We build gas sticks for atomic layer deposition tools and need a normally closed, air-operated diaphragm valve. It pulses precursor, water vapour, ozone and nitrogen into the chamber.

1. Volume: 3,000 valves a year.
2. Mounting: a 1.125 inch surface-mount block. The base is 28.6 mm square and held from above by four M4 screws on a 21.8 mm square. The inlet is at the centre and the outlet 7.75 mm to one side. Both ports are 4.6 mm, with seal counterbores 7.4 mm across and 0.6 mm deep.
3. Room: no part of the valve may reach outside the 28.6 mm square. Height up to 95 mm, mass up to 250 g.
4. Gas: vacuum to 15 bar at both ports, with the valve heated to 150 °C.
5. Pilot air: 4.1 to 6.2 bar, through an M5 port in the top. If air fails, the valve must shut.
6. Flow: Cv of at least 0.15. Full opening or closing within 15 ms, with the pilot valve close by.
7. Duty: one million pulses a year. The diaphragm must last a year and be replaceable.
8. Leakage: below 1 × 10⁻⁹ atm cm³/s of helium, across the shut valve and to the room.
9. Cleanliness: the gas may touch nothing that sheds particles, outgasses or is attacked by trimethylaluminium, water vapour or ozone.
10. Leak finding: a leak at a mounting seal or through the diaphragm must be detectable from outside, with the valve in place.
11. Service: the actuator must come off without opening the gas path.

The maker is a precision valve shop with turning, milling, grinding and presswork, a clean assembly room, and outside suppliers for moulding, casting, welding, springs, seals, heat treatment and surface finishing.

The designer's answer:

## Two load cases that pull against each other

Shut, with 15 bar at both ports, a spring must beat the gas and still squeeze the seat. Open, with only 4.1 bar of pilot air, the actuator must beat that spring and its own seals.

The sealing crest runs from 4.8 to 7 mm across, which is 20.4 mm². I estimate the diaphragms' effective area at 107 mm², so 15 bar pushes back with 1.5 × 107, about 160 N. Ring friction may hold back another 17 N. The flattened domes push back too, with at least the 11 N they need to rise against the air when the line is under vacuum. A spring of about 255 N leaves at most 67 N, or 3.3 MPa on the crest, 2.2 times the gas pressure. The surplus is for a hot seat and a weak spring.

Open, the spring has risen to about 281 N, and I allow 37 N for friction. The air must supply more than 318 N.

## Why there are two pistons

One piston would need 318 / 0.41 = 776 mm² plus the area of its rods, a bore of about 32 mm. That is wider than the base. A spring cut to leave only twice the gas pressure on the seat would still need 31 to 32 mm before any wall.

So two 24 mm pistons work one above the other, with a fixed partition between them. Less three 5 mm rod areas they give 846 mm², or 347 N at 4.1 bar. That leaves 29 N, about 9%. The cylinders are 28 mm outside and the valve is 82.5 mm high.

One rod through both pistons would have to run true in three separate pieces, and the partition could not be threaded over it without a joint and another seal. Instead the lower piston's rod passes the partition and butts on the upper piston. The joint lies inside the upper air chamber, so it needs no seal, and each piston finds its own bores. Air runs down the 1.6 mm bores of the rods, leaving by a slot under the upper piston and a cross hole under the lower.

## Opening without a spring in the gas

A diaphragm fastened to the stem could be pulled open, but the fastening would put a joint in the part that flexes most. I use loose domes that spring up by themselves when the stem lifts.

There are two sheets, each 0.1 mm thick. At the same deflection, one 0.2 mm sheet would see twice the bending stress. They are cold-rolled nickel alloy C-22, domed 0.7 mm. The 0.5 mm lift leaves the button pressing them 0.05 mm when open. Shut, their centre is still 0.15 mm above the rim plane, so they do not turn inside out.

The open gap over the crest is about 0.27 mm, or π × 7 × 0.27 = 5.9 mm². With a discharge factor of 0.65 that is a Cv of about 0.23. Adding the 4 mm inlet and 3.5 mm outlet in series brings it to about 0.18.

## A soft seat that cannot creep away

The seat is PFA, which suits these gases and the temperature. With the strongest spring, 265 N, and vacuum in the line it may see 265 / 20.4 = 13 MPa, enough to make PFA creep; the domes' push offsets the 11 N of air pressure. Steel walls therefore back it on both sides, to 0.14 mm below its face outside and 0.17 mm inside. The outer wall is staked over it. If the seat were lost, that wall would catch the diaphragms just before their centre reached flat.

A polyimide button with a 45 mm crown presses the sheets, and the seat is dished to match. It is staked into a 304 stainless stem.

## Keeping the gas in

The body is 316L. Its flat ledge and the 17-4PH bonnet clamp the diaphragm rims, metal to metal. At 35 N m the M25 nut gives roughly 35 / (0.2 × 0.025) = 7 kN. On about 40 mm² of rim that is 175 MPa, while 15 bar lifts with only about 390 N. A 2 mm pin in a notch stops the bonnet turning on the sheets. The 304 nut is silver plated, because stainless threads gall.

A 1 mm weep hole vents the back of the diaphragms to the gap above the nut. Under the base, a 0.25 mm groove joins both seal counterbores to a leak-test hole.

## Making 3,000 a year

Most pieces are round and need true bores, so they are turned from bar or rod. At this volume that needs no mould or die. The body is then milled square, drilled and electropolished. Its ledge, recess and thread are cut in one chucking, and its passages are straight drillings.

The diaphragms are blanked from strip, stretched with the rim gripped and heat set. This asks for a shallow crown, a flat rim and no holes.

Housing, cap, partition and pistons are 6061-T6, anodised. They hold roughly 16 cm³ of metal, so steel would add about 85 g and break the mass limit. Running fits leave room for the coating.

The closing spring is coiled from 2.8 mm chrome-silicon wire and ground to load. Bought pieces are six FKM O-rings in two sizes, the pin and a shim ring. The shim comes in 0.05 mm steps and sets the lift, so lengths need not add up perfectly.

## Assembly

Stake the seat and press its crest hot to height. Add both diaphragms, the bonnet with its pin, and the nut. Separately, stake the button into the stem and fit the greased rings. Put the lower piston into the housing, screw the stem in from below, then add partition, upper piston, spring and cap. The cap takes 10 N m on permanent thread lock.

Hold the actuator open with air and screw it to the bonnet on its shim, with 5 N m on removable lock. This joint then undoes before the cap, and the nut keeps the gas path closed.

## Check against the brief

- **Volume:** met; no process here needs more than 3,000 a year.
- **Mounting:** met, with a limit. Screw heads clear the 22 mm neck, but the screws go in from the side, under the nut. The actuator reaches 14 mm from the axis and the screws stand at 15.4 mm, so a straight key rubs. Use a ball-ended key, leaning outward.
- **Room:** met; 28.6 mm square and 82.5 mm high, of 95 mm allowed.
- **Mass:** met by estimate, about 220 g against 250 g.
- **Gas pressure and heat:** to be tested. At most 3.3 MPa remains on the seat at 15 bar, before 150 °C weakens the spring and lets the PFA creep. Both losses, and the domes' real push, must be worked out before release.
- **Pilot air:** to be tested. At 4.1 bar 9% is spare, or under 6% with a spring at its upper limit of 265 N, if friction stays within 37 N. The spring shuts the valve without air.
- **Flow:** not yet met on every hot valve, and to be tested hot on those with the shortest lift. Domes of 0.65 mm with 0.45 mm of lift would give about 0.15 hot, as the PFA grows into the gap, and only 0.14 where the shim's steps leave the lift 0.025 mm short. So both are 0.05 mm more, which widens the gap by 0.04 mm. I expect 0.18 cold and, counting only the PFA's growth, 0.17 hot. Hot and with a short lift, the gap is about 0.22 mm, or π × 7 × 0.22 = 4.8 mm²: a Cv of 0.185 at the seat and 0.156 with the passages. That would be only 4% to spare, on an estimated discharge factor. But at 150 °C the button, stem and pistons also grow about 0.03 mm more than the bonnet and cylinders around them, which holds the button lower. The gap is then about 0.19 mm, or π × 7 × 0.19 = 4.2 mm²: a Cv of 0.16 at the seat and 0.14 with the passages, 7% short. Setting the lift 0.03 mm longer when cold should win this back for about 2 N of air force, but that is still to be tried. It leaves the same 4%, so a lower discharge factor would call for wider passages. The extra height and lift cost some diaphragm life, 3 N of spare air force and a little squeeze on the seat. Under vacuum the domes must also rise against about 11 N of air pressure. That they can isn't shown; if their push is too small anywhere in the lift, they need a stiffer form.
- **Response:** to be tested. The pistons sweep only 846 × 0.5 = 423 mm³, and I expect under 10 ms. But full lift takes 318 / 846 = 0.376 MPa, or 3.8 bar, so the filling time at 4.1 bar has yet to be calculated.
- **Diaphragm life:** to be tested, and the main risk. I estimate 800 MPa when shut, where domes of 0.65 mm would see 700. The strip's fatigue strength when hot must be set against that; if it is too low, the sheets or their dome must change. The stretch height must also be tried on each lot of strip. Wear of the rings and seat over a million pulses is to be tested too.
- **Replacing diaphragms:** met, by taking off the actuator and then the nut.
- **Leakage:** by estimate not met across the seat in a long helium test; the rest is to be tested with helium on every valve, and again after a change of diaphragms, since the clamp pressure is near the yield of annealed 316L. Helium also seeps through PFA itself, at roughly 3 × 10⁻⁷ cm³/s per bar through a 1 cm cube. The bare top of the seat, about 2.8 mm² in section and 1.1 mm across, would pass some 7 × 10⁻⁸ cm³/s at 1 bar once soaked. A short test may end before that shows; if the limit must hold for longer, the valve needs a metal seat and a new force balance.
- **Cleanliness:** met for materials, as gas touches only 316L, PFA and the lower diaphragm; particles shed over a year's pulses are to be tested.
- **Leak finding:** met at the mounting seals, by the groove, and for a leak through both diaphragms, by the weep hole. A crack in the lower sheet alone does not show, because the upper one still holds the gas. Whether that must show is an open question for the buyer; it would need a vent between the sheets.
- **Actuator removal:** met; the gas stays sealed from the room. The inlet then opens to the outlet, so the line must be isolated and vented first, as nothing then backs the sheets over the 11 mm guide.

design.py (build123d, millimetres) builds the pieces and their assembly, and ends with product, the parts list, where each made piece names the folder of its shop programs. Its other words: bodies: what moves as one, the first standing still; joins: how the copies of a body hold; joints: a tree, each at 0 in the pose drawn; flexible: thin and springy; stops: copies that meet at the end of a range; springs: their two ends; order: each copy with the way it comes from, and how far; show: about six seconds of the product at work; stands: false if it is held, hung or bolted down; mounted: what a wall, door or bench holds; set: formed after fitting; bends: pressed aside as the other moves; part_of: the larger machine; yearly: how many are made in a year; spec: the ratings, loads, sizes and flows of such a product; tolerances: datums, sizes and fits that matter, by piece.

FILE: design.py
"""Normally closed, twin-piston pneumatic ALD diaphragm valve for 1.125 inch surface-mount gas sticks."""
from math import pi, radians, tan

from build123d import *


# Threads: major diameter, pitch
NUT_M, NUT_P = 25, 1.5
SPIGOT_M, SPIGOT_P = 16, 1
CAP_M, CAP_P = 26, 0.5
M3, M3_P = 3, 0.5
M4, M4_P = 4, 0.7
M5, M5_P = 5, 0.8
EDGE, FINE_EDGE = 0.2, 0.1
DRILL_POINT = 0.18  # height of a 140 degree point for each mm of diameter
STROKE = 0.5

# Body
BASE, BASE_H, BASE_CORNER = 28.6, 6.4, 0.4
BOLT_PITCH, BOLT_D = 21.8, 4.5  # surface mount 1.125, four M4
PORT_PITCH, PORT_D, PORT_DEPTH = 7.75, 4.6, 5  # surface mount 1.125, two ports
C_SEAL_D, C_SEAL_DEPTH = 7.4, 0.6  # C-seal counterbores
PORTS = [(0, 0), (-PORT_PITCH, 0)]
LEAK_AT, LEAK_D = (-5.1, -12.7), 1.5
LEAK_END, LEAK_GROOVE_W, LEAK_GROOVE_DEPTH = (-PORT_PITCH / 2, 0), 1, 0.25  # opens into both counterbores
NECK_D, NECK_TOP, NECK_FILLET, CONE_TOP = 22, 22.2, 0.4, 25.2
THREAD_DEPTH, THREAD_ROOT_W, BARE_THREAD_TOP, BARE_TURNS = 0.9, 0.3, 30, 3
THREAD_END = BARE_THREAD_TOP - BARE_TURNS * NUT_P
BODY_H, RECESS_D, LEDGE_Z, LEDGE_ROUND = 36, 20, 30, 0.3
CHAMBER_D, CHAMBER_Z, CHAMBER_FILLET = 17.6, 28, 0.5
INLET_D, OUTLET_D, OUTLET_X, OUTLET_Z = 4, 3.5, -6.6, 4
SEAT_BOSS_D, INNER_WALL_TOP, OUTER_WALL_TOP = 8.8, 30.05, 30.15

# Seat, diaphragms, button
FOIL_D, FOIL_T, FOILS, DOME_H, DOME_BLEND = 19.7, 0.1, 2, 0.7, 3
DOME_PRELOAD = 0.05  # left at full lift
BUTTON_D, BUTTON_H, BUTTON_SHOULDER = 8.94, 3, 1.3
CROWN_D, CROWN_R, CROWN_ROUND = 7.8, 45, 0.5
BUTTON_Z = LEDGE_Z + DOME_H + FOILS * FOIL_T - DOME_PRELOAD - STROKE
SEAT_ID, SEAT_OD, SEAT_CREST_D = 4.8, 8, 7
SEAT_Z, SEAT_H, SEAT_SHOULDER, SEAT_LEAD = 28.8, 1.49, 0.7, 0.15

# Nut and bonnet
OUTER_D = 28
NUT_Z, NUT_H, FLAT_H, NUT_TURN = 29.2, 18, 8, 36
NUT_AF = 26.6  # for a 27 mm spanner
NUT_SHOULDER, NUT_RELIEF, NUT_HOLE = 9.4, 2.5, 20.3
HOUSING_Z = 47.8
BONNET_Z = LEDGE_Z + FOILS * FOIL_T
SHIM_OD, SHIM_T = 22, 0.3  # picked from 0.1 to 0.5 in steps of 0.05 to set the stroke
BONNET_H = HOUSING_Z - SHIM_T - BONNET_Z
BONNET_D, BONNET_FLANGE_D, BONNET_FLANGE_Z = RECESS_D - 0.06, 23.2, 6.2
BONNET_SHOULDER = NUT_Z + NUT_SHOULDER - BONNET_Z
GUIDE_D, GUIDE_H, HOLLOW_H, HOLLOW_ROUND = 11, 6.6, 1, 2
KEY_D, KEY_L, KEY_DEPTH, KEY_Z = 2, 4, 2.6, 4.8  # the pin that keeps the bonnet from turning on the foils
NOTCH_W, NOTCH_H = KEY_D + 0.1, 2.3  # in the body's rim, for the pin
WEEP_D, WEEP_Z, SPIGOT_RELIEF = 1, 9.8, 2

# Cylinders and their rings
BORE, ROD_BORE = 24, 5
PISTON_D, ROD_D = BORE - 0.2, ROD_BORE - 0.1
BIG_RING, BIG_CORD, SMALL_RING, SMALL_CORD = 21, 1.5, 3.2, 1  # run in PFPE grease, good to 250 C
PISTON_GROOVE, STATIC_GROOVE, ROD_GROOVE = 21.35, 21.5, 3.3  # the rings are squeezed 11, 16 and 14%
BIG_GROOVE_W, ROD_GROOVE_W = 2, 1.4
FLARE, LEAD_IN = 0.5, 0.45  # 30 degree mouths of the bores
WELL_D, WELL_H = 10, 1.2  # where the air leaves the rod

# Housing
HOUSING_H, SEAM = 15.8, 0.2
VENT_D, VENT_Z, VENT_ANGLE = 0.6, 9.4, 198
SPIGOT_L, FLOOR_T, HOUSING_STEP, CAP_RELIEF = 6.8, 3.6, 10.2, 1
REGISTER_D, REGISTER_H = 25.4, 0.8  # centres the partition

# Partition
PARTITION_Z = HOUSING_Z + HOUSING_STEP
PARTITION_D, PARTITION_H, PARTITION_RING = BORE - 0.06, 4.9, 3.1
RIM_D, RIM_T = REGISTER_D - 0.04, 1.4

# Cap
HEIGHT, CAP_TURN, BEVEL_W, BEVEL_H = 82.5, -3, 0.6, 1
CAP_Z = PARTITION_Z + RIM_T
CAP_H = HEIGHT - CAP_Z
SKIRT_L = HOUSING_Z + HOUSING_H + SEAM - CAP_Z
PIN_D, PIN_PITCH, PIN_MOUTH = 3, 19, 3.6
PIN_DEPTH = 2.2
BREATHER_AT = (0, -10.3)
BREATHER_TAP, BREATHER_DEPTH = 6, 7.2
CYLINDER_H, ROOF_T, AIR_PORT_L, CAP_BOSS_D, CAP_POCKET_D = 11, 3.6, 5, 13.3, 22

# Stem and pistons
POCKET_D, POCKET_H, LIP_D = 9, 2.3, 9.8
STEM_Z = BUTTON_Z + BUTTON_H - POCKET_H
HEAD_D, OVERTRAVEL = GUIDE_D - 0.2, 0.3
HEAD_H = BONNET_Z + GUIDE_H + OVERTRAVEL - STEM_Z
COLLAR_D, COLLAR_H, COLLAR_AF = 14, 2, 12
STUD_L, STUD_RELIEF, TAP_DEPTH, CORE_DEPTH = 5, 1, 5.8, 6.6
STEM_H = HEAD_H + COLLAR_H
PISTON_H, LOWER_GAP, UPPER_GAP = 4, 0.8, 0.4
AIR_D, CROSS_D, CROSS_Z, SLOT_W, SLOT_H = 1.6, 1.2, -1, 1, 1.2
LOWER_Z = HOUSING_Z + FLOOR_T + LOWER_GAP
UPPER_Z = PARTITION_Z + PARTITION_H + UPPER_GAP
LOWER_ROD_L, LOWER_RING = LOWER_Z - STEM_Z - STEM_H, -4.2
MID_ROD_L, MID_RING = UPPER_Z - LOWER_Z, 7.6
TOP_ROD_L, TOP_RING = 11.5, 9
CUP_D, CUP_FLOOR, HUB_D = 19.7, 1.3, 11
HUB_H = CAP_Z + CYLINDER_H - STROKE - UPPER_Z

# Closing spring, 53 N/mm, 690 MPa at full lift. Shut, its 256 N less 160 N from the gas at 15 bar, at least 11 N from the domes
# and 17 N of ring friction leave at most 68 N, or 3.3 MPa, on the seat; open, 283 N and 37 N of friction meet 350 N
# from the two pistons at 60 psi.
SPRING_OD, SPRING_WIRE, SPRING_COILS, SPRING_FREE = 19.4, 2.8, 2.5, 19.1
SPRING_Z = UPPER_Z + CUP_FLOOR
SPRING_L = HEIGHT - ROOF_T - SPRING_Z
GAS_BAR, AIR_BAR_MIN, AIR_BAR_MAX = 15, 4.14, 6.2
AIR_FORCE = AIR_BAR_MIN / 10 * pi / 4 * (2 * BORE**2 - 3 * ROD_BORE**2)


def root(major, pitch):
    """Diameter of the relief and the start chamfer of a male thread."""
    return round(major - 1.35 * pitch, 1)


def relief(major):
    """Diameter of the relief and the mouth of a female thread."""
    return major + 0.2


def crown(d):
    """Rise of the button's face at a diameter."""
    return d**2 / (8 * CROWN_R)


def turned(profile, mode=Mode.ADD):
    """Revolves a half section of (diameter, z) points about z."""
    with BuildSketch(Plane.XZ) as section:
        Polygon(*[(d / 2, z) for d, z in profile], align=None)
    revolve(section.sketch.faces(), Axis.Z, mode=mode)


def groove(inner, outer, low, high):
    turned([(inner, low), (outer, low), (outer, high), (inner, high)], Mode.SUBTRACT)


def ring_groove(d, width, z):
    groove(d, BORE, z - width / 2, z + width / 2)


def drilled(d, depth, mouth=None):
    """Blind holes with a 140 degree point, down from the current locations."""
    hanging = (Align.CENTER, Align.CENTER, Align.MAX)
    Cylinder(d / 2, depth, align=hanging, mode=Mode.SUBTRACT)
    with Locations((0, 0, -depth)):
        Cone(0, d / 2, DRILL_POINT * d, align=hanging, mode=Mode.SUBTRACT)
    if mouth:
        Cone(0, mouth / 2, mouth / 2, align=hanging, mode=Mode.SUBTRACT)


def circles(part, d, z):
    """The round edges of one diameter at one height."""
    return part.edges().filter_by(GeomType.CIRCLE).filter_by(lambda e: abs(e.radius - d / 2) + abs(e.arc_center.Z - z) < 1e-3)


def thread_turn():
    """One turn of the groove of the body's thread."""
    r, flank = NUT_M / 2, THREAD_DEPTH + 0.05
    mouth = THREAD_ROOT_W + 2 * flank * tan(radians(30))
    with BuildPart() as p:
        with BuildLine():
            Helix(NUT_P, NUT_P, r)
        with BuildSketch(Plane.XZ):
            with Locations((r - THREAD_DEPTH + flank / 2, 0)):
                Trapezoid(mouth, flank, 60, rotation=90)
        sweep(is_frenet=True)
    return p.part


def dome_line(height, face, rim_d):
    """Half the line of a dome that blends into a flat rim, lifted by face."""
    with BuildLine(mode=Mode.PRIVATE) as line:
        dome = TangentArc((0, height + face), (CHAMBER_D / 2, face), tangent=(1, 0))
        Line(dome @ 1, (rim_d / 2, face))
        fillet(line.vertices().sort_by(Axis.X)[1], DOME_BLEND)
    return line.edges()


def make_body(staked=True):
    shoulder = SEAT_Z + SEAT_SHOULDER
    lean = staked * (SEAT_OD - SEAT_CREST_D) * (OUTER_WALL_TOP - shoulder) / (SEAT_H - SEAT_SHOULDER)
    with BuildPart() as p:
        with BuildSketch() as flange:
            Rectangle(BASE, BASE)
            chamfer(flange.vertices(), BASE_CORNER)
        extrude(amount=BASE_H)
        chamfer(p.edges().filter_by(Plane.XY), EDGE)
        turned([(0, BASE_H), (NECK_D, BASE_H), (NECK_D, NECK_TOP), (NUT_M, CONE_TOP), (NUT_M, BODY_H), (0, BODY_H)])
        fillet(circles(p, NECK_D, BASE_H), NECK_FILLET)
        chamfer(circles(p, NUT_M, BODY_H), (NUT_M - root(NUT_M, NUT_P)) / 2)
        # the thread runs on to the top of the body, plain inside the nut
        with Locations(*[(0, 0, THREAD_END + i * NUT_P) for i in range(BARE_TURNS)]):
            add(thread_turn(), mode=Mode.SUBTRACT)
        # recess, gas chamber, and the seat groove whose outer wall is staked over the seat
        turned([(0, INNER_WALL_TOP), (SEAT_ID, INNER_WALL_TOP), (SEAT_ID, SEAT_Z), (SEAT_OD, SEAT_Z), (SEAT_OD, shoulder),
                (SEAT_OD - lean, OUTER_WALL_TOP), (SEAT_BOSS_D - lean, OUTER_WALL_TOP), (SEAT_BOSS_D, shoulder),
                (SEAT_BOSS_D, CHAMBER_Z), (CHAMBER_D, CHAMBER_Z), (CHAMBER_D, LEDGE_Z), (RECESS_D, LEDGE_Z),
                (RECESS_D, BODY_H), (0, BODY_H)], Mode.SUBTRACT)
        chamfer(circles(p, RECESS_D, BODY_H), 2 * EDGE)
        fillet(circles(p, CHAMBER_D, LEDGE_Z), LEDGE_ROUND)
        fillet(circles(p, CHAMBER_D, CHAMBER_Z) + circles(p, SEAT_BOSS_D, CHAMBER_Z), CHAMBER_FILLET)
        with Locations((NUT_M / 2, 0, BODY_H)):  # notch for the bonnet's pin
            Box(NUT_M / 2, NOTCH_W, 2 * NOTCH_H, mode=Mode.SUBTRACT)
        # gas passages
        Hole(INLET_D / 2)
        with Locations((OUTLET_X, 0, CHAMBER_Z)):
            drilled(OUTLET_D, CHAMBER_Z - OUTLET_Z)
        with Locations(*[Pos(port) * Rot(180, 0, 0) for port in PORTS]):
            drilled(PORT_D, PORT_DEPTH)
            Hole(C_SEAL_D / 2, C_SEAL_DEPTH)
        # bolt holes, leak-test hole and its groove to each seal
        with Locations((0, 0, BASE_H)):
            with GridLocations(BOLT_PITCH, BOLT_PITCH, 2, 2):
                drilled(BOLT_D, BASE_H, BOLT_D + 2 * EDGE)
            with Locations(LEAK_AT):
                drilled(LEAK_D, BASE_H, LEAK_D + 2 * EDGE)
        with BuildSketch():
            SlotCenterPoint((Vector(LEAK_AT) + Vector(LEAK_END)) / 2, LEAK_END, LEAK_GROOVE_W)
        extrude(amount=LEAK_GROOVE_DEPTH, mode=Mode.SUBTRACT)
    return p.part


def make_seat():
    dish = crown(SEAT_CREST_D) - crown(SEAT_ID)
    with BuildPart() as p:
        turned([(SEAT_ID, 0), (SEAT_OD, 0), (SEAT_OD, SEAT_SHOULDER), (SEAT_CREST_D, SEAT_H), (SEAT_ID, SEAT_H - dish)])
        chamfer(circles(p, SEAT_ID, 0) + circles(p, SEAT_OD, 0), SEAT_LEAD)
    return p.part


def make_diaphragm():
    with BuildPart() as p:
        with BuildSketch(Plane.XZ):
            with BuildLine():
                for face in (0, FOIL_T):
                    add(dome_line(DOME_H, face, FOIL_D))
                Line((0, DOME_H), (0, DOME_H + FOIL_T))
                Line((FOIL_D / 2, 0), (FOIL_D / 2, FOIL_T))
            make_face()
        revolve(axis=Axis.Z)
    return p.part


def make_bonnet():
    core = SPIGOT_M - SPIGOT_P
    with BuildPart() as p:
        turned([(CHAMBER_D, 0), (BONNET_D, 0), (BONNET_D, BONNET_FLANGE_Z), (BONNET_FLANGE_D, BONNET_FLANGE_Z),
                (BONNET_FLANGE_D, BONNET_SHOULDER), (BONNET_D, BONNET_SHOULDER), (BONNET_D, BONNET_H),
                (SPIGOT_M, BONNET_H), (SPIGOT_M, WEEP_Z), (core, WEEP_Z), (core, GUIDE_H), (GUIDE_D, GUIDE_H), (GUIDE_D, HOLLOW_H)])
        chamfer(circles(p, BONNET_D, 0) + circles(p, BONNET_D, BONNET_H) + circles(p, GUIDE_D, GUIDE_H), EDGE)
        fillet(circles(p, CHAMBER_D, 0), HOLLOW_ROUND)
        groove(core, relief(SPIGOT_M), WEEP_Z - SPIGOT_RELIEF / 2, WEEP_Z + SPIGOT_RELIEF / 2)
        with Locations(Pos(BONNET_D / 2, 0, WEEP_Z) * Rot(0, 90, 0)):  # vents the back of the diaphragms
            Hole(WEEP_D / 2, BONNET_D - SPIGOT_M)
        with Locations(Pos(BONNET_D / 2, 0, KEY_Z) * Rot(0, 90, 0)):
            drilled(KEY_D, KEY_DEPTH)
    return p.part


def make_nut():
    with BuildPart() as p:
        turned([(NUT_M, 0), (OUTER_D, 0), (OUTER_D, NUT_H), (NUT_HOLE, NUT_H), (NUT_HOLE, NUT_SHOULDER), (NUT_M, NUT_SHOULDER)])
        chamfer(circles(p, OUTER_D, 0) + circles(p, OUTER_D, NUT_H), EDGE)
        chamfer(circles(p, NUT_HOLE, NUT_SHOULDER), EDGE)
        groove(NUT_HOLE, relief(NUT_M), NUT_SHOULDER - NUT_RELIEF, NUT_SHOULDER)
        with BuildSketch(Plane.XY.offset(NUT_H)):
            Circle(OUTER_D)
            RegularPolygon(NUT_AF / 2, 6, major_radius=False, rotation=30, mode=Mode.SUBTRACT)
        extrude(amount=-FLAT_H, mode=Mode.SUBTRACT)
    return p.part


def make_button():
    with BuildPart() as p:
        with BuildSketch(Plane.XZ) as section:
            with BuildLine():
                face = TangentArc((0, 0), (CROWN_D / 2, crown(CROWN_D)), tangent=(1, 0))
                Polyline(face @ 1, (BUTTON_D / 2, BUTTON_SHOULDER), (BUTTON_D / 2, BUTTON_H), (0, BUTTON_H), (0, 0))
            make_face()
            fillet(section.vertices().sort_by_distance(face @ 1)[0], CROWN_ROUND)
        revolve(axis=Axis.Z)
        chamfer(circles(p, BUTTON_D, BUTTON_H), 2 * EDGE)
    return p.part


def make_stem(staked=True):
    tip, neck = STEM_H + STUD_L, root(M3, M3_P)
    lip = BUTTON_Z + BUTTON_SHOULDER - STEM_Z
    lean = staked * (POCKET_D - BUTTON_D + (BUTTON_D - CROWN_D) * lip / (BUTTON_SHOULDER - crown(CROWN_D)))
    with BuildPart() as p:
        turned([(0, POCKET_H), (POCKET_D, POCKET_H), (POCKET_D, lip), (POCKET_D - lean, 0), (LIP_D - lean, 0), (LIP_D, lip),
                (HEAD_D, lip), (HEAD_D, HEAD_H), (COLLAR_D, HEAD_H), (COLLAR_D, STEM_H), (M3, STEM_H), (M3, tip), (0, tip)])
        chamfer(circles(p, HEAD_D, lip), EDGE)
        chamfer(circles(p, M3, tip), (M3 - neck) / 2)
        groove(neck, M3, STEM_H, STEM_H + STUD_RELIEF)
        with BuildSketch():  # spanner flats
            with GridLocations(COLLAR_AF + COLLAR_D, 0, 2, 1):
                Rectangle(COLLAR_D, COLLAR_D)
        extrude(amount=STEM_H, mode=Mode.SUBTRACT)
    return p.part


def make_housing():
    neck, well, register = root(SPIGOT_M, SPIGOT_P), FLOOR_T - WELL_H, HOUSING_STEP + REGISTER_H
    with BuildPart() as p:
        turned([(ROD_BORE, -SPIGOT_L), (SPIGOT_M, -SPIGOT_L), (SPIGOT_M, 0), (OUTER_D, 0), (OUTER_D, HOUSING_H),
                (CAP_M, HOUSING_H), (CAP_M, register), (CAP_M - CAP_P, register), (REGISTER_D, register - EDGE),
                (REGISTER_D, HOUSING_STEP), (BORE + FLARE, HOUSING_STEP), (BORE, HOUSING_STEP - LEAD_IN),
                (BORE, FLOOR_T), (WELL_D, FLOOR_T), (WELL_D, well), (ROD_BORE + FLARE, well), (ROD_BORE, well - LEAD_IN)])
        chamfer(circles(p, OUTER_D, 0), EDGE)
        chamfer(circles(p, SPIGOT_M, -SPIGOT_L), (SPIGOT_M - neck) / 2)
        groove(neck, SPIGOT_M, -SPIGOT_RELIEF, 0)
        groove(BORE, relief(CAP_M), register, register + CAP_RELIEF)
        with Locations(Pos(OUTER_D / 2, 0, VENT_Z) * Rot(0, 90, 0)):
            Hole(VENT_D / 2, OUTER_D - BORE)
    return p.part


def make_lower_piston():
    # its rod passes the partition and butts on the upper piston inside the upper air chamber, so each piston finds its own bores
    with BuildPart() as p:
        turned([(0, -LOWER_ROD_L), (ROD_D, -LOWER_ROD_L), (ROD_D, 0), (PISTON_D, 0), (PISTON_D, PISTON_H),
                (ROD_D, PISTON_H), (ROD_D, MID_ROD_L), (0, MID_ROD_L)])
        chamfer(circles(p, ROD_D, -LOWER_ROD_L) + circles(p, ROD_D, MID_ROD_L) + circles(p, PISTON_D, 0) + circles(p, PISTON_D, PISTON_H), EDGE)
        ring_groove(PISTON_GROOVE, BIG_GROOVE_W, PISTON_H / 2)
        ring_groove(ROD_GROOVE, ROD_GROOVE_W, LOWER_RING)
        ring_groove(ROD_GROOVE, ROD_GROOVE_W, MID_RING)
        with Locations(Pos(0, 0, -LOWER_ROD_L) * Rot(180, 0, 0)):
            drilled(M3 - M3_P, CORE_DEPTH)
            Hole(M3 / 2, TAP_DEPTH)
        with Locations((0, 0, MID_ROD_L)):
            drilled(AIR_D, MID_ROD_L - CROSS_Z + AIR_D / 2)
            Box(BORE, SLOT_W, 2 * SLOT_H, mode=Mode.SUBTRACT)  # feeds the upper chamber, and takes a screwdriver
        with Locations(Pos(0, 0, CROSS_Z) * Rot(0, 90, 0)):
            Hole(CROSS_D / 2)
    return p.part


def make_partition():
    well = PARTITION_H - WELL_H
    with BuildPart() as p:
        turned([(ROD_BORE, LEAD_IN), (ROD_BORE + FLARE, 0), (RIM_D, 0), (RIM_D, RIM_T), (PARTITION_D, RIM_T),
                (PARTITION_D, PARTITION_H), (WELL_D, PARTITION_H), (WELL_D, well), (ROD_BORE, well)])
        chamfer(circles(p, PARTITION_D, PARTITION_H), EDGE)
        chamfer(circles(p, RIM_D, 0), FINE_EDGE)
        ring_groove(STATIC_GROOVE, BIG_GROOVE_W, PARTITION_RING)
    return p.part


def make_upper_piston():
    with BuildPart() as p:
        turned([(AIR_D, 0), (PISTON_D, 0), (PISTON_D, PISTON_H), (HUB_D, PISTON_H), (HUB_D, HUB_H),
                (ROD_D, HUB_H), (ROD_D, TOP_ROD_L), (AIR_D, TOP_ROD_L)])
        chamfer(circles(p, HUB_D, HUB_H) + circles(p, ROD_D, TOP_ROD_L) + circles(p, PISTON_D, 0) + circles(p, PISTON_D, PISTON_H), EDGE)
        ring_groove(PISTON_GROOVE, BIG_GROOVE_W, PISTON_H / 2)
        ring_groove(ROD_GROOVE, ROD_GROOVE_W, TOP_RING)
        groove(HUB_D, CUP_D, CUP_FLOOR, PISTON_H)  # spring cup
    return p.part


def make_cap():
    neck, port = root(CAP_M, CAP_P), CAP_H - AIR_PORT_L
    with BuildPart() as p:
        turned([(BORE + FLARE, 0), (CAP_M, 0), (CAP_M, SKIRT_L), (OUTER_D, SKIRT_L), (OUTER_D, CAP_H - BEVEL_H),
                (OUTER_D - 2 * BEVEL_W, CAP_H), (0, CAP_H), (0, port), (ROD_BORE, port), (ROD_BORE, CYLINDER_H + LEAD_IN),
                (ROD_BORE + FLARE, CYLINDER_H), (BORE, CYLINDER_H), (BORE, LEAD_IN)])
        chamfer(circles(p, CAP_M, 0), (CAP_M - neck) / 2)
        groove(neck, CAP_M, SKIRT_L - CAP_RELIEF, SKIRT_L)
        groove(CAP_BOSS_D, CAP_POCKET_D, CYLINDER_H, CAP_H - ROOF_T)
        with Locations((0, 0, CAP_H)):
            drilled(M5, AIR_PORT_L, relief(M5))  # pilot air port, M5 x 0.8
            with GridLocations(PIN_PITCH, 0, 2, 1):
                drilled(PIN_D, PIN_DEPTH, PIN_MOUTH)
            with Locations(BREATHER_AT):  # breather of the spring room, M4 for a silencer with 3.5 of thread at most
                drilled(M4 - M4_P, BREATHER_DEPTH, relief(M4))
                Hole(M4 / 2, BREATHER_TAP)
    return p.part


def make_spring():
    with BuildPart() as p:
        with BuildSketch():
            Circle(SPRING_OD / 2)
            Circle(SPRING_OD / 2 - SPRING_WIRE, mode=Mode.SUBTRACT)
        extrude(amount=SPRING_L)
    return p.part


def make_shim():
    with BuildPart() as p:
        turned([(SPIGOT_M, 0), (SHIM_OD, 0), (SHIM_OD, SHIM_T), (SPIGOT_M, SHIM_T)])
    return p.part


def make_pin():
    with BuildPart() as p:
        turned([(0, 0), (KEY_D, 0), (KEY_D, KEY_L), (0, KEY_L)])
        chamfer(p.edges().filter_by(GeomType.CIRCLE), EDGE)
    return p.part


def make_o_ring(bore, cord):
    with BuildPart() as p:
        Torus((bore + cord) / 2, cord / 2)
    return p.part


def at(z, turn=0):
    return Location((0, 0, z), (0, 0, turn))


def thread(male, d, pitch, low, high, axis=(0, 0)):
    return {"male": male, "d": d, "pitch": pitch, "from": [*axis, low], "to": [*axis, high]}


def fit(d, z, size, ra=0.4):
    return {"at": [0, d / 2, z], "size": size, "ra": ra}


def level(d, z, ra=0.8):
    """A face that sets the stroke or the spring's length."""
    return {"at": [0, d / 2, z], "place": 0.02, "ra": ra}


def drawing(d, z, *features):
    """The tolerances of a piece, from the face on which it seats."""
    return {"general": "ISO 2768-fH", "datums": [[0, d / 2, z]], "features": list(features)}


def put(copy, travel, way=1):
    return {"put": [copy], "from": [0, 0, way], "travel": travel}


if __name__ == "__main__":
    diaphragm, big_ring, small_ring = make_diaphragm(), make_o_ring(BIG_RING, BIG_CORD), make_o_ring(SMALL_RING, SMALL_CORD)
    assembly = Compound(children=[
        at(0) * make_body(),  # Body-1
        at(SEAT_Z) * make_seat(),  # Seat-1
        *[at(LEDGE_Z + i * FOIL_T) * diaphragm for i in range(FOILS)],  # Diaphragm
        at(BONNET_Z) * make_bonnet(),  # Bonnet-1
        Location((BONNET_D / 2 - KEY_DEPTH, 0, BONNET_Z + KEY_Z), (0, 90, 0)) * make_pin(),  # Bonnet pin-1
        at(NUT_Z, NUT_TURN) * make_nut(),  # Bonnet nut-1
        at(BUTTON_Z) * make_button(),  # Button-1
        at(STEM_Z) * make_stem(),  # Stem-1
        at(HOUSING_Z - SHIM_T) * make_shim(),  # Stroke shim-1
        at(HOUSING_Z, VENT_ANGLE) * make_housing(),  # Housing-1
        at(LOWER_Z) * make_lower_piston(),  # Lower piston-1
        at(PARTITION_Z) * make_partition(),  # Partition-1
        at(UPPER_Z) * make_upper_piston(),  # Upper piston-1
        at(SPRING_Z) * make_spring(),  # Spring-1
        at(CAP_Z, CAP_TURN) * make_cap(),  # Cap-1
        at(LOWER_Z + PISTON_H / 2) * big_ring,  # Bore O-ring-1
        at(PARTITION_Z + PARTITION_RING) * big_ring,  # Bore O-ring-2
        at(UPPER_Z + PISTON_H / 2) * big_ring,  # Bore O-ring-3
        at(LOWER_Z + LOWER_RING) * small_ring,  # Rod O-ring-1
        at(LOWER_Z + MID_RING) * small_ring,  # Rod O-ring-2
        at(UPPER_Z + TOP_RING) * small_ring,  # Rod O-ring-3
    ])

ALUMINIUM, RED = "aluminium 6061-T6", "#c0242a anodised aluminium"
product = {
    "name": "Pneumatic ALD diaphragm valve",
    "yearly": 3000,
    "part_of": "gas stick of an atomic layer deposition tool",
    "pieces": {
        "Body": {"folder": "body", "material": "stainless steel 316L", "finish": "polished stainless steel",
                 "threads": [thread(True, NUT_M, NUT_P, THREAD_END, BODY_H)], "set": True},
        "Seat": {"folder": "seat", "material": "PFA", "finish": "white plastic"},
        # strip cold rolled to 370 to 430 HV
        "Diaphragm": {"folder": "diaphragm", "material": "nickel alloy C-22", "finish": "stainless steel", "flexible": True},
        "Bonnet": {"folder": "bonnet", "material": "stainless steel 17-4PH", "finish": "stainless steel",
                   "threads": [thread(False, SPIGOT_M, SPIGOT_P, WEEP_Z + SPIGOT_RELIEF / 2, BONNET_H)]},
        "Bonnet nut": {"folder": "nut", "material": "stainless steel 304", "finish": "stainless steel",
                       "threads": [thread(False, NUT_M, NUT_P, 0, NUT_SHOULDER - NUT_RELIEF)]},
        "Button": {"folder": "button", "material": "polyimide", "finish": "brown plastic"},
        "Stem": {"folder": "stem", "material": "stainless steel 304", "finish": "stainless steel",
                 "threads": [thread(True, M3, M3_P, STEM_H + STUD_RELIEF, STEM_H + STUD_L)], "set": True},
        "Housing": {"folder": "housing", "material": ALUMINIUM, "finish": RED,
                    "threads": [thread(True, SPIGOT_M, SPIGOT_P, -SPIGOT_L, -SPIGOT_RELIEF),
                                thread(False, CAP_M, CAP_P, HOUSING_STEP + REGISTER_H + CAP_RELIEF, HOUSING_H)]},
        "Lower piston": {"folder": "lower_piston", "material": ALUMINIUM, "finish": "grey anodised aluminium",
                         "threads": [thread(False, M3, M3_P, -LOWER_ROD_L, TAP_DEPTH - LOWER_ROD_L)]},
        "Partition": {"folder": "partition", "material": ALUMINIUM, "finish": "grey anodised aluminium"},
        "Upper piston": {"folder": "upper_piston", "material": ALUMINIUM, "finish": "grey anodised aluminium"},
        # chrome-silicon valve spring wire, set hot, and ground to give 250 to 265 N at the fitted length
        "Spring": {"folder": "spring", "material": "spring steel", "finish": "zinc steel"},
        "Cap": {"folder": "cap", "material": ALUMINIUM, "finish": RED,
                "threads": [thread(True, CAP_M, CAP_P, 0, SKIRT_L - CAP_RELIEF), thread(False, M5, M5_P, CAP_H - AIR_PORT_L, CAP_H),
                            thread(False, M4, M4_P, CAP_H - ROOF_T, CAP_H, BREATHER_AT)]},
        "Stroke shim": {"bought": f"DIN 988 shim ring {SPIGOT_M}x{SHIM_OD}x{SHIM_T}", "material": "stainless steel 304", "finish": "stainless steel"},
        "Bonnet pin": {"bought": f"ISO2338 {KEY_D}x{KEY_L}", "material": "stainless steel 303", "finish": "stainless steel"},
        "Bore O-ring": {"bought": f"ORING {BIG_RING}x{BIG_CORD}", "material": "rubber FKM"},
        "Rod O-ring": {"bought": f"ORING {SMALL_RING}x{SMALL_CORD}", "material": "rubber FKM"},
    },
    "bodies": {"frame": ["Body-1"],
               "stem": ["Stem-1", "Button-1", "Lower piston-1", "Upper piston-1",
                        "Bore O-ring-1", "Bore O-ring-3", "Rod O-ring-1", "Rod O-ring-2", "Rod O-ring-3"]},
    "bends": [["Diaphragm-1", "Button-1"], ["Diaphragm-2", "Button-1"]],
    "joins": [["Body-1", "Seat-1", "stake"], ["Stem-1", "Button-1", "stake"], ["Bonnet pin-1", "Bonnet-1", "press"]],
    "joints": [{"name": "lift", "type": "slide", "on": "frame", "moves": "stem", "at": [0, 0, LOWER_Z], "axis": [0, 0, 1], "range": [0, STROKE]}],
    "stops": [{"joint": "lift", "at": 0, "between": ["Button-1", "Seat-1"]},  # the two foils lie between them
              {"joint": "lift", "at": STROKE, "between": ["Upper piston-1", "Cap-1"]}],
    "springs": [{"copy": "Spring-1", "from": ["stem", [0, 0, SPRING_Z]], "to": ["frame", [0, 0, SPRING_Z + SPRING_L]]}],
    # The staked seat is pressed hot with the button's form, to its height over the ledge within 0.02.
    # The nut takes 35 N m on its silver. The stem takes 0.3 N m and the cap 10, on permanent thread lock; rings and bores are greased.
    # The actuator goes in by its cap with 5 N m, on removable thread lock, held open by air, on the shim that gives the stroke.
    "order": [
        {"group": "bonnet", "steps": [{"put": ["Bonnet-1"]}, {"put": ["Bonnet pin-1"], "from": [1, 0, 0], "travel": 6}]},
        {"put": ["Body-1"]}, put("Seat-1", 12), put("Diaphragm-1", 10), put("Diaphragm-2", 10), put("@bonnet", 10), put("Bonnet nut-1", 22),
        {"group": "stem", "steps": [{"put": ["Stem-1"]}, put("Button-1", 5, -1)]},
        {"group": "lower piston", "steps": [{"put": ["Lower piston-1"]}, put("Bore O-ring-1", 12), put("Rod O-ring-1", 12, -1), put("Rod O-ring-2", 6)]},
        {"group": "partition", "steps": [{"put": ["Partition-1"]}, put("Bore O-ring-2", 5)]},
        {"group": "upper piston", "steps": [{"put": ["Upper piston-1"]}, put("Bore O-ring-3", 12), put("Rod O-ring-3", 5)]},
        {"group": "actuator", "steps": [{"put": ["Housing-1"]}, put("@lower piston", 30), put("@stem", 10, -1), put("@partition", 10),
                                        put("@upper piston", 16), put("Spring-1", 15), put("Cap-1", 22)]},
        put("Stroke shim-1", 5), put("@actuator", 20)],
    "show": [{"move": {"lift": lift}, "seconds": 0.75} for lift in [STROKE, 0] * 4],
    "stands": False, "mounted": ["Body-1"],  # by the four M4 screws of the gas stick, on its C-seals
    # Sizes hold before coating; the fits leave room for it.
    "tolerances": {
        "Body": drawing(NECK_D, 0, fit(RECESS_D, LEDGE_Z + 2, "H8"), level(RECESS_D - 1, LEDGE_Z, 0.2), level(SEAT_CREST_D, SEAT_Z, 0.4),
                        fit(SEAT_ID, SEAT_Z + 0.4, "h9"), fit(SEAT_OD, SEAT_Z + 0.4, "H9"),
                        *[{"at": [x, y + PORT_D / 2 + 0.5, C_SEAL_DEPTH], "place": 0.03, "ra": 0.2} for x, y in PORTS]),
        "Seat": drawing(SEAT_CREST_D, 0, fit(SEAT_ID, 0.4, "H10"), fit(SEAT_OD, 0.4, "h10")),
        "Button": drawing(0, BUTTON_H, fit(BUTTON_D, BUTTON_H - 1, "h10", 1.6)),
        "Stem": drawing(POCKET_D, STEM_H, fit(POCKET_D, POCKET_H - 1, "H9", 1.6), fit(HEAD_D, HEAD_H - 1, "h9", 0.8),
                        level(0, POCKET_H), level(COLLAR_AF, HEAD_H)),
        "Bonnet": drawing(RECESS_D - 1, 0, fit(BONNET_D, 2, "h8", 0.8), fit(GUIDE_D, 2, "H9", 0.8),
                          level(COLLAR_AF, GUIDE_H), level(BONNET_D - 2, BONNET_H)),
        "Bonnet nut": drawing(BONNET_FLANGE_D, NUT_SHOULDER),
        "Housing": drawing(SHIM_OD, 0, fit(BORE, FLOOR_T + 2, "H8"), fit(ROD_BORE, 0, "H7"),
                           fit(REGISTER_D, HOUSING_STEP + REGISTER_H / 2, "H7", 0.8), level(BORE + 1, HOUSING_STEP)),
        "Lower piston": drawing(ROD_D - 1, -LOWER_ROD_L, fit(ROD_D, LOWER_RING - 2, "h8"), fit(ROD_D, MID_RING - 2, "h8"),
                                fit(PISTON_D, 0.5, "h9", 0.8), fit(PISTON_GROOVE, PISTON_H / 2, "js8", 0.8),
                                *[fit(ROD_GROOVE, z, "js9", 0.8) for z in (LOWER_RING, MID_RING)], level(ROD_D - 1, MID_ROD_L)),
        "Partition": drawing(BORE, 0, fit(ROD_BORE, RIM_T, "H7"), fit(RIM_D, RIM_T / 2, "h7", 0.8), fit(PARTITION_D, RIM_T + 0.4, "h8", 0.8),
                             fit(STATIC_GROOVE, PARTITION_RING, "h9", 0.8), level(BORE + 1, RIM_T)),
        "Upper piston": drawing(HUB_D, 0, fit(ROD_D, HUB_H + 1, "h8"), fit(PISTON_D, 0.5, "h9", 0.8), fit(PISTON_GROOVE, PISTON_H / 2, "js8", 0.8),
                                fit(ROD_GROOVE, TOP_RING, "js9", 0.8), level(HUB_D - 2, HUB_H), level(SPRING_OD - 2, CUP_FLOOR)),
        "Cap": drawing(BORE + 1, 0, fit(BORE, SKIRT_L, "H8"), fit(ROD_BORE, CYLINDER_H + 2, "H8"), level(HUB_D - 2, CYLINDER_H),
                       level(SPRING_OD - 2, CAP_H - ROOF_T)),
    },
    "spec": {
        "size": [BASE, BASE, HEIGHT], "grams": 220,
        "mates": [["Body-1", "surface mount 1.125 part", [0, 0, 0], [0, 0, -1]], ["Cap-1", "M5", [0, 0, HEIGHT], [0, 0, 1]]],
        "vacuum": ["Body-1", "Seat-1", "Diaphragm-1"], "wetted": ["Body-1", "Seat-1", "Diaphragm-1"],
        "meets": ["trimethylaluminium", "water vapour", "O3", "N2"], "mbar": 1e-3, "bar": GAS_BAR, "bake_c": 150, "range_c": [0, 150], "celsius": [0, 150],
        "loads": [{"in": "Body-1", "bar": GAS_BAR}, {"in": "Housing-1", "bar": AIR_BAR_MAX}, {"in": "Cap-1", "bar": AIR_BAR_MAX}],
        "work": [{"drive": "lift", "by": "fluid", "out": "lift", "travel": STROKE, "rated": round(AIR_FORCE)}],
        "flows": [{"of": "nitrogen", "bar": GAS_BAR, "in": [*PORTS[0], 2], "out": [*PORTS[1], 2],
                   "open": {"lift": STROKE}, "shut": {"lift": 0}, "bore": OUTLET_D},
                  *[{"of": "air", "bar": AIR_BAR_MAX, "in": [0, 0, HEIGHT - 2], "out": [ROD_BORE / 2 + 1, 0, z], "open": {"lift": STROKE}}
                    for z in (LOWER_Z - 1, UPPER_Z - 0.5)]],
    },
}
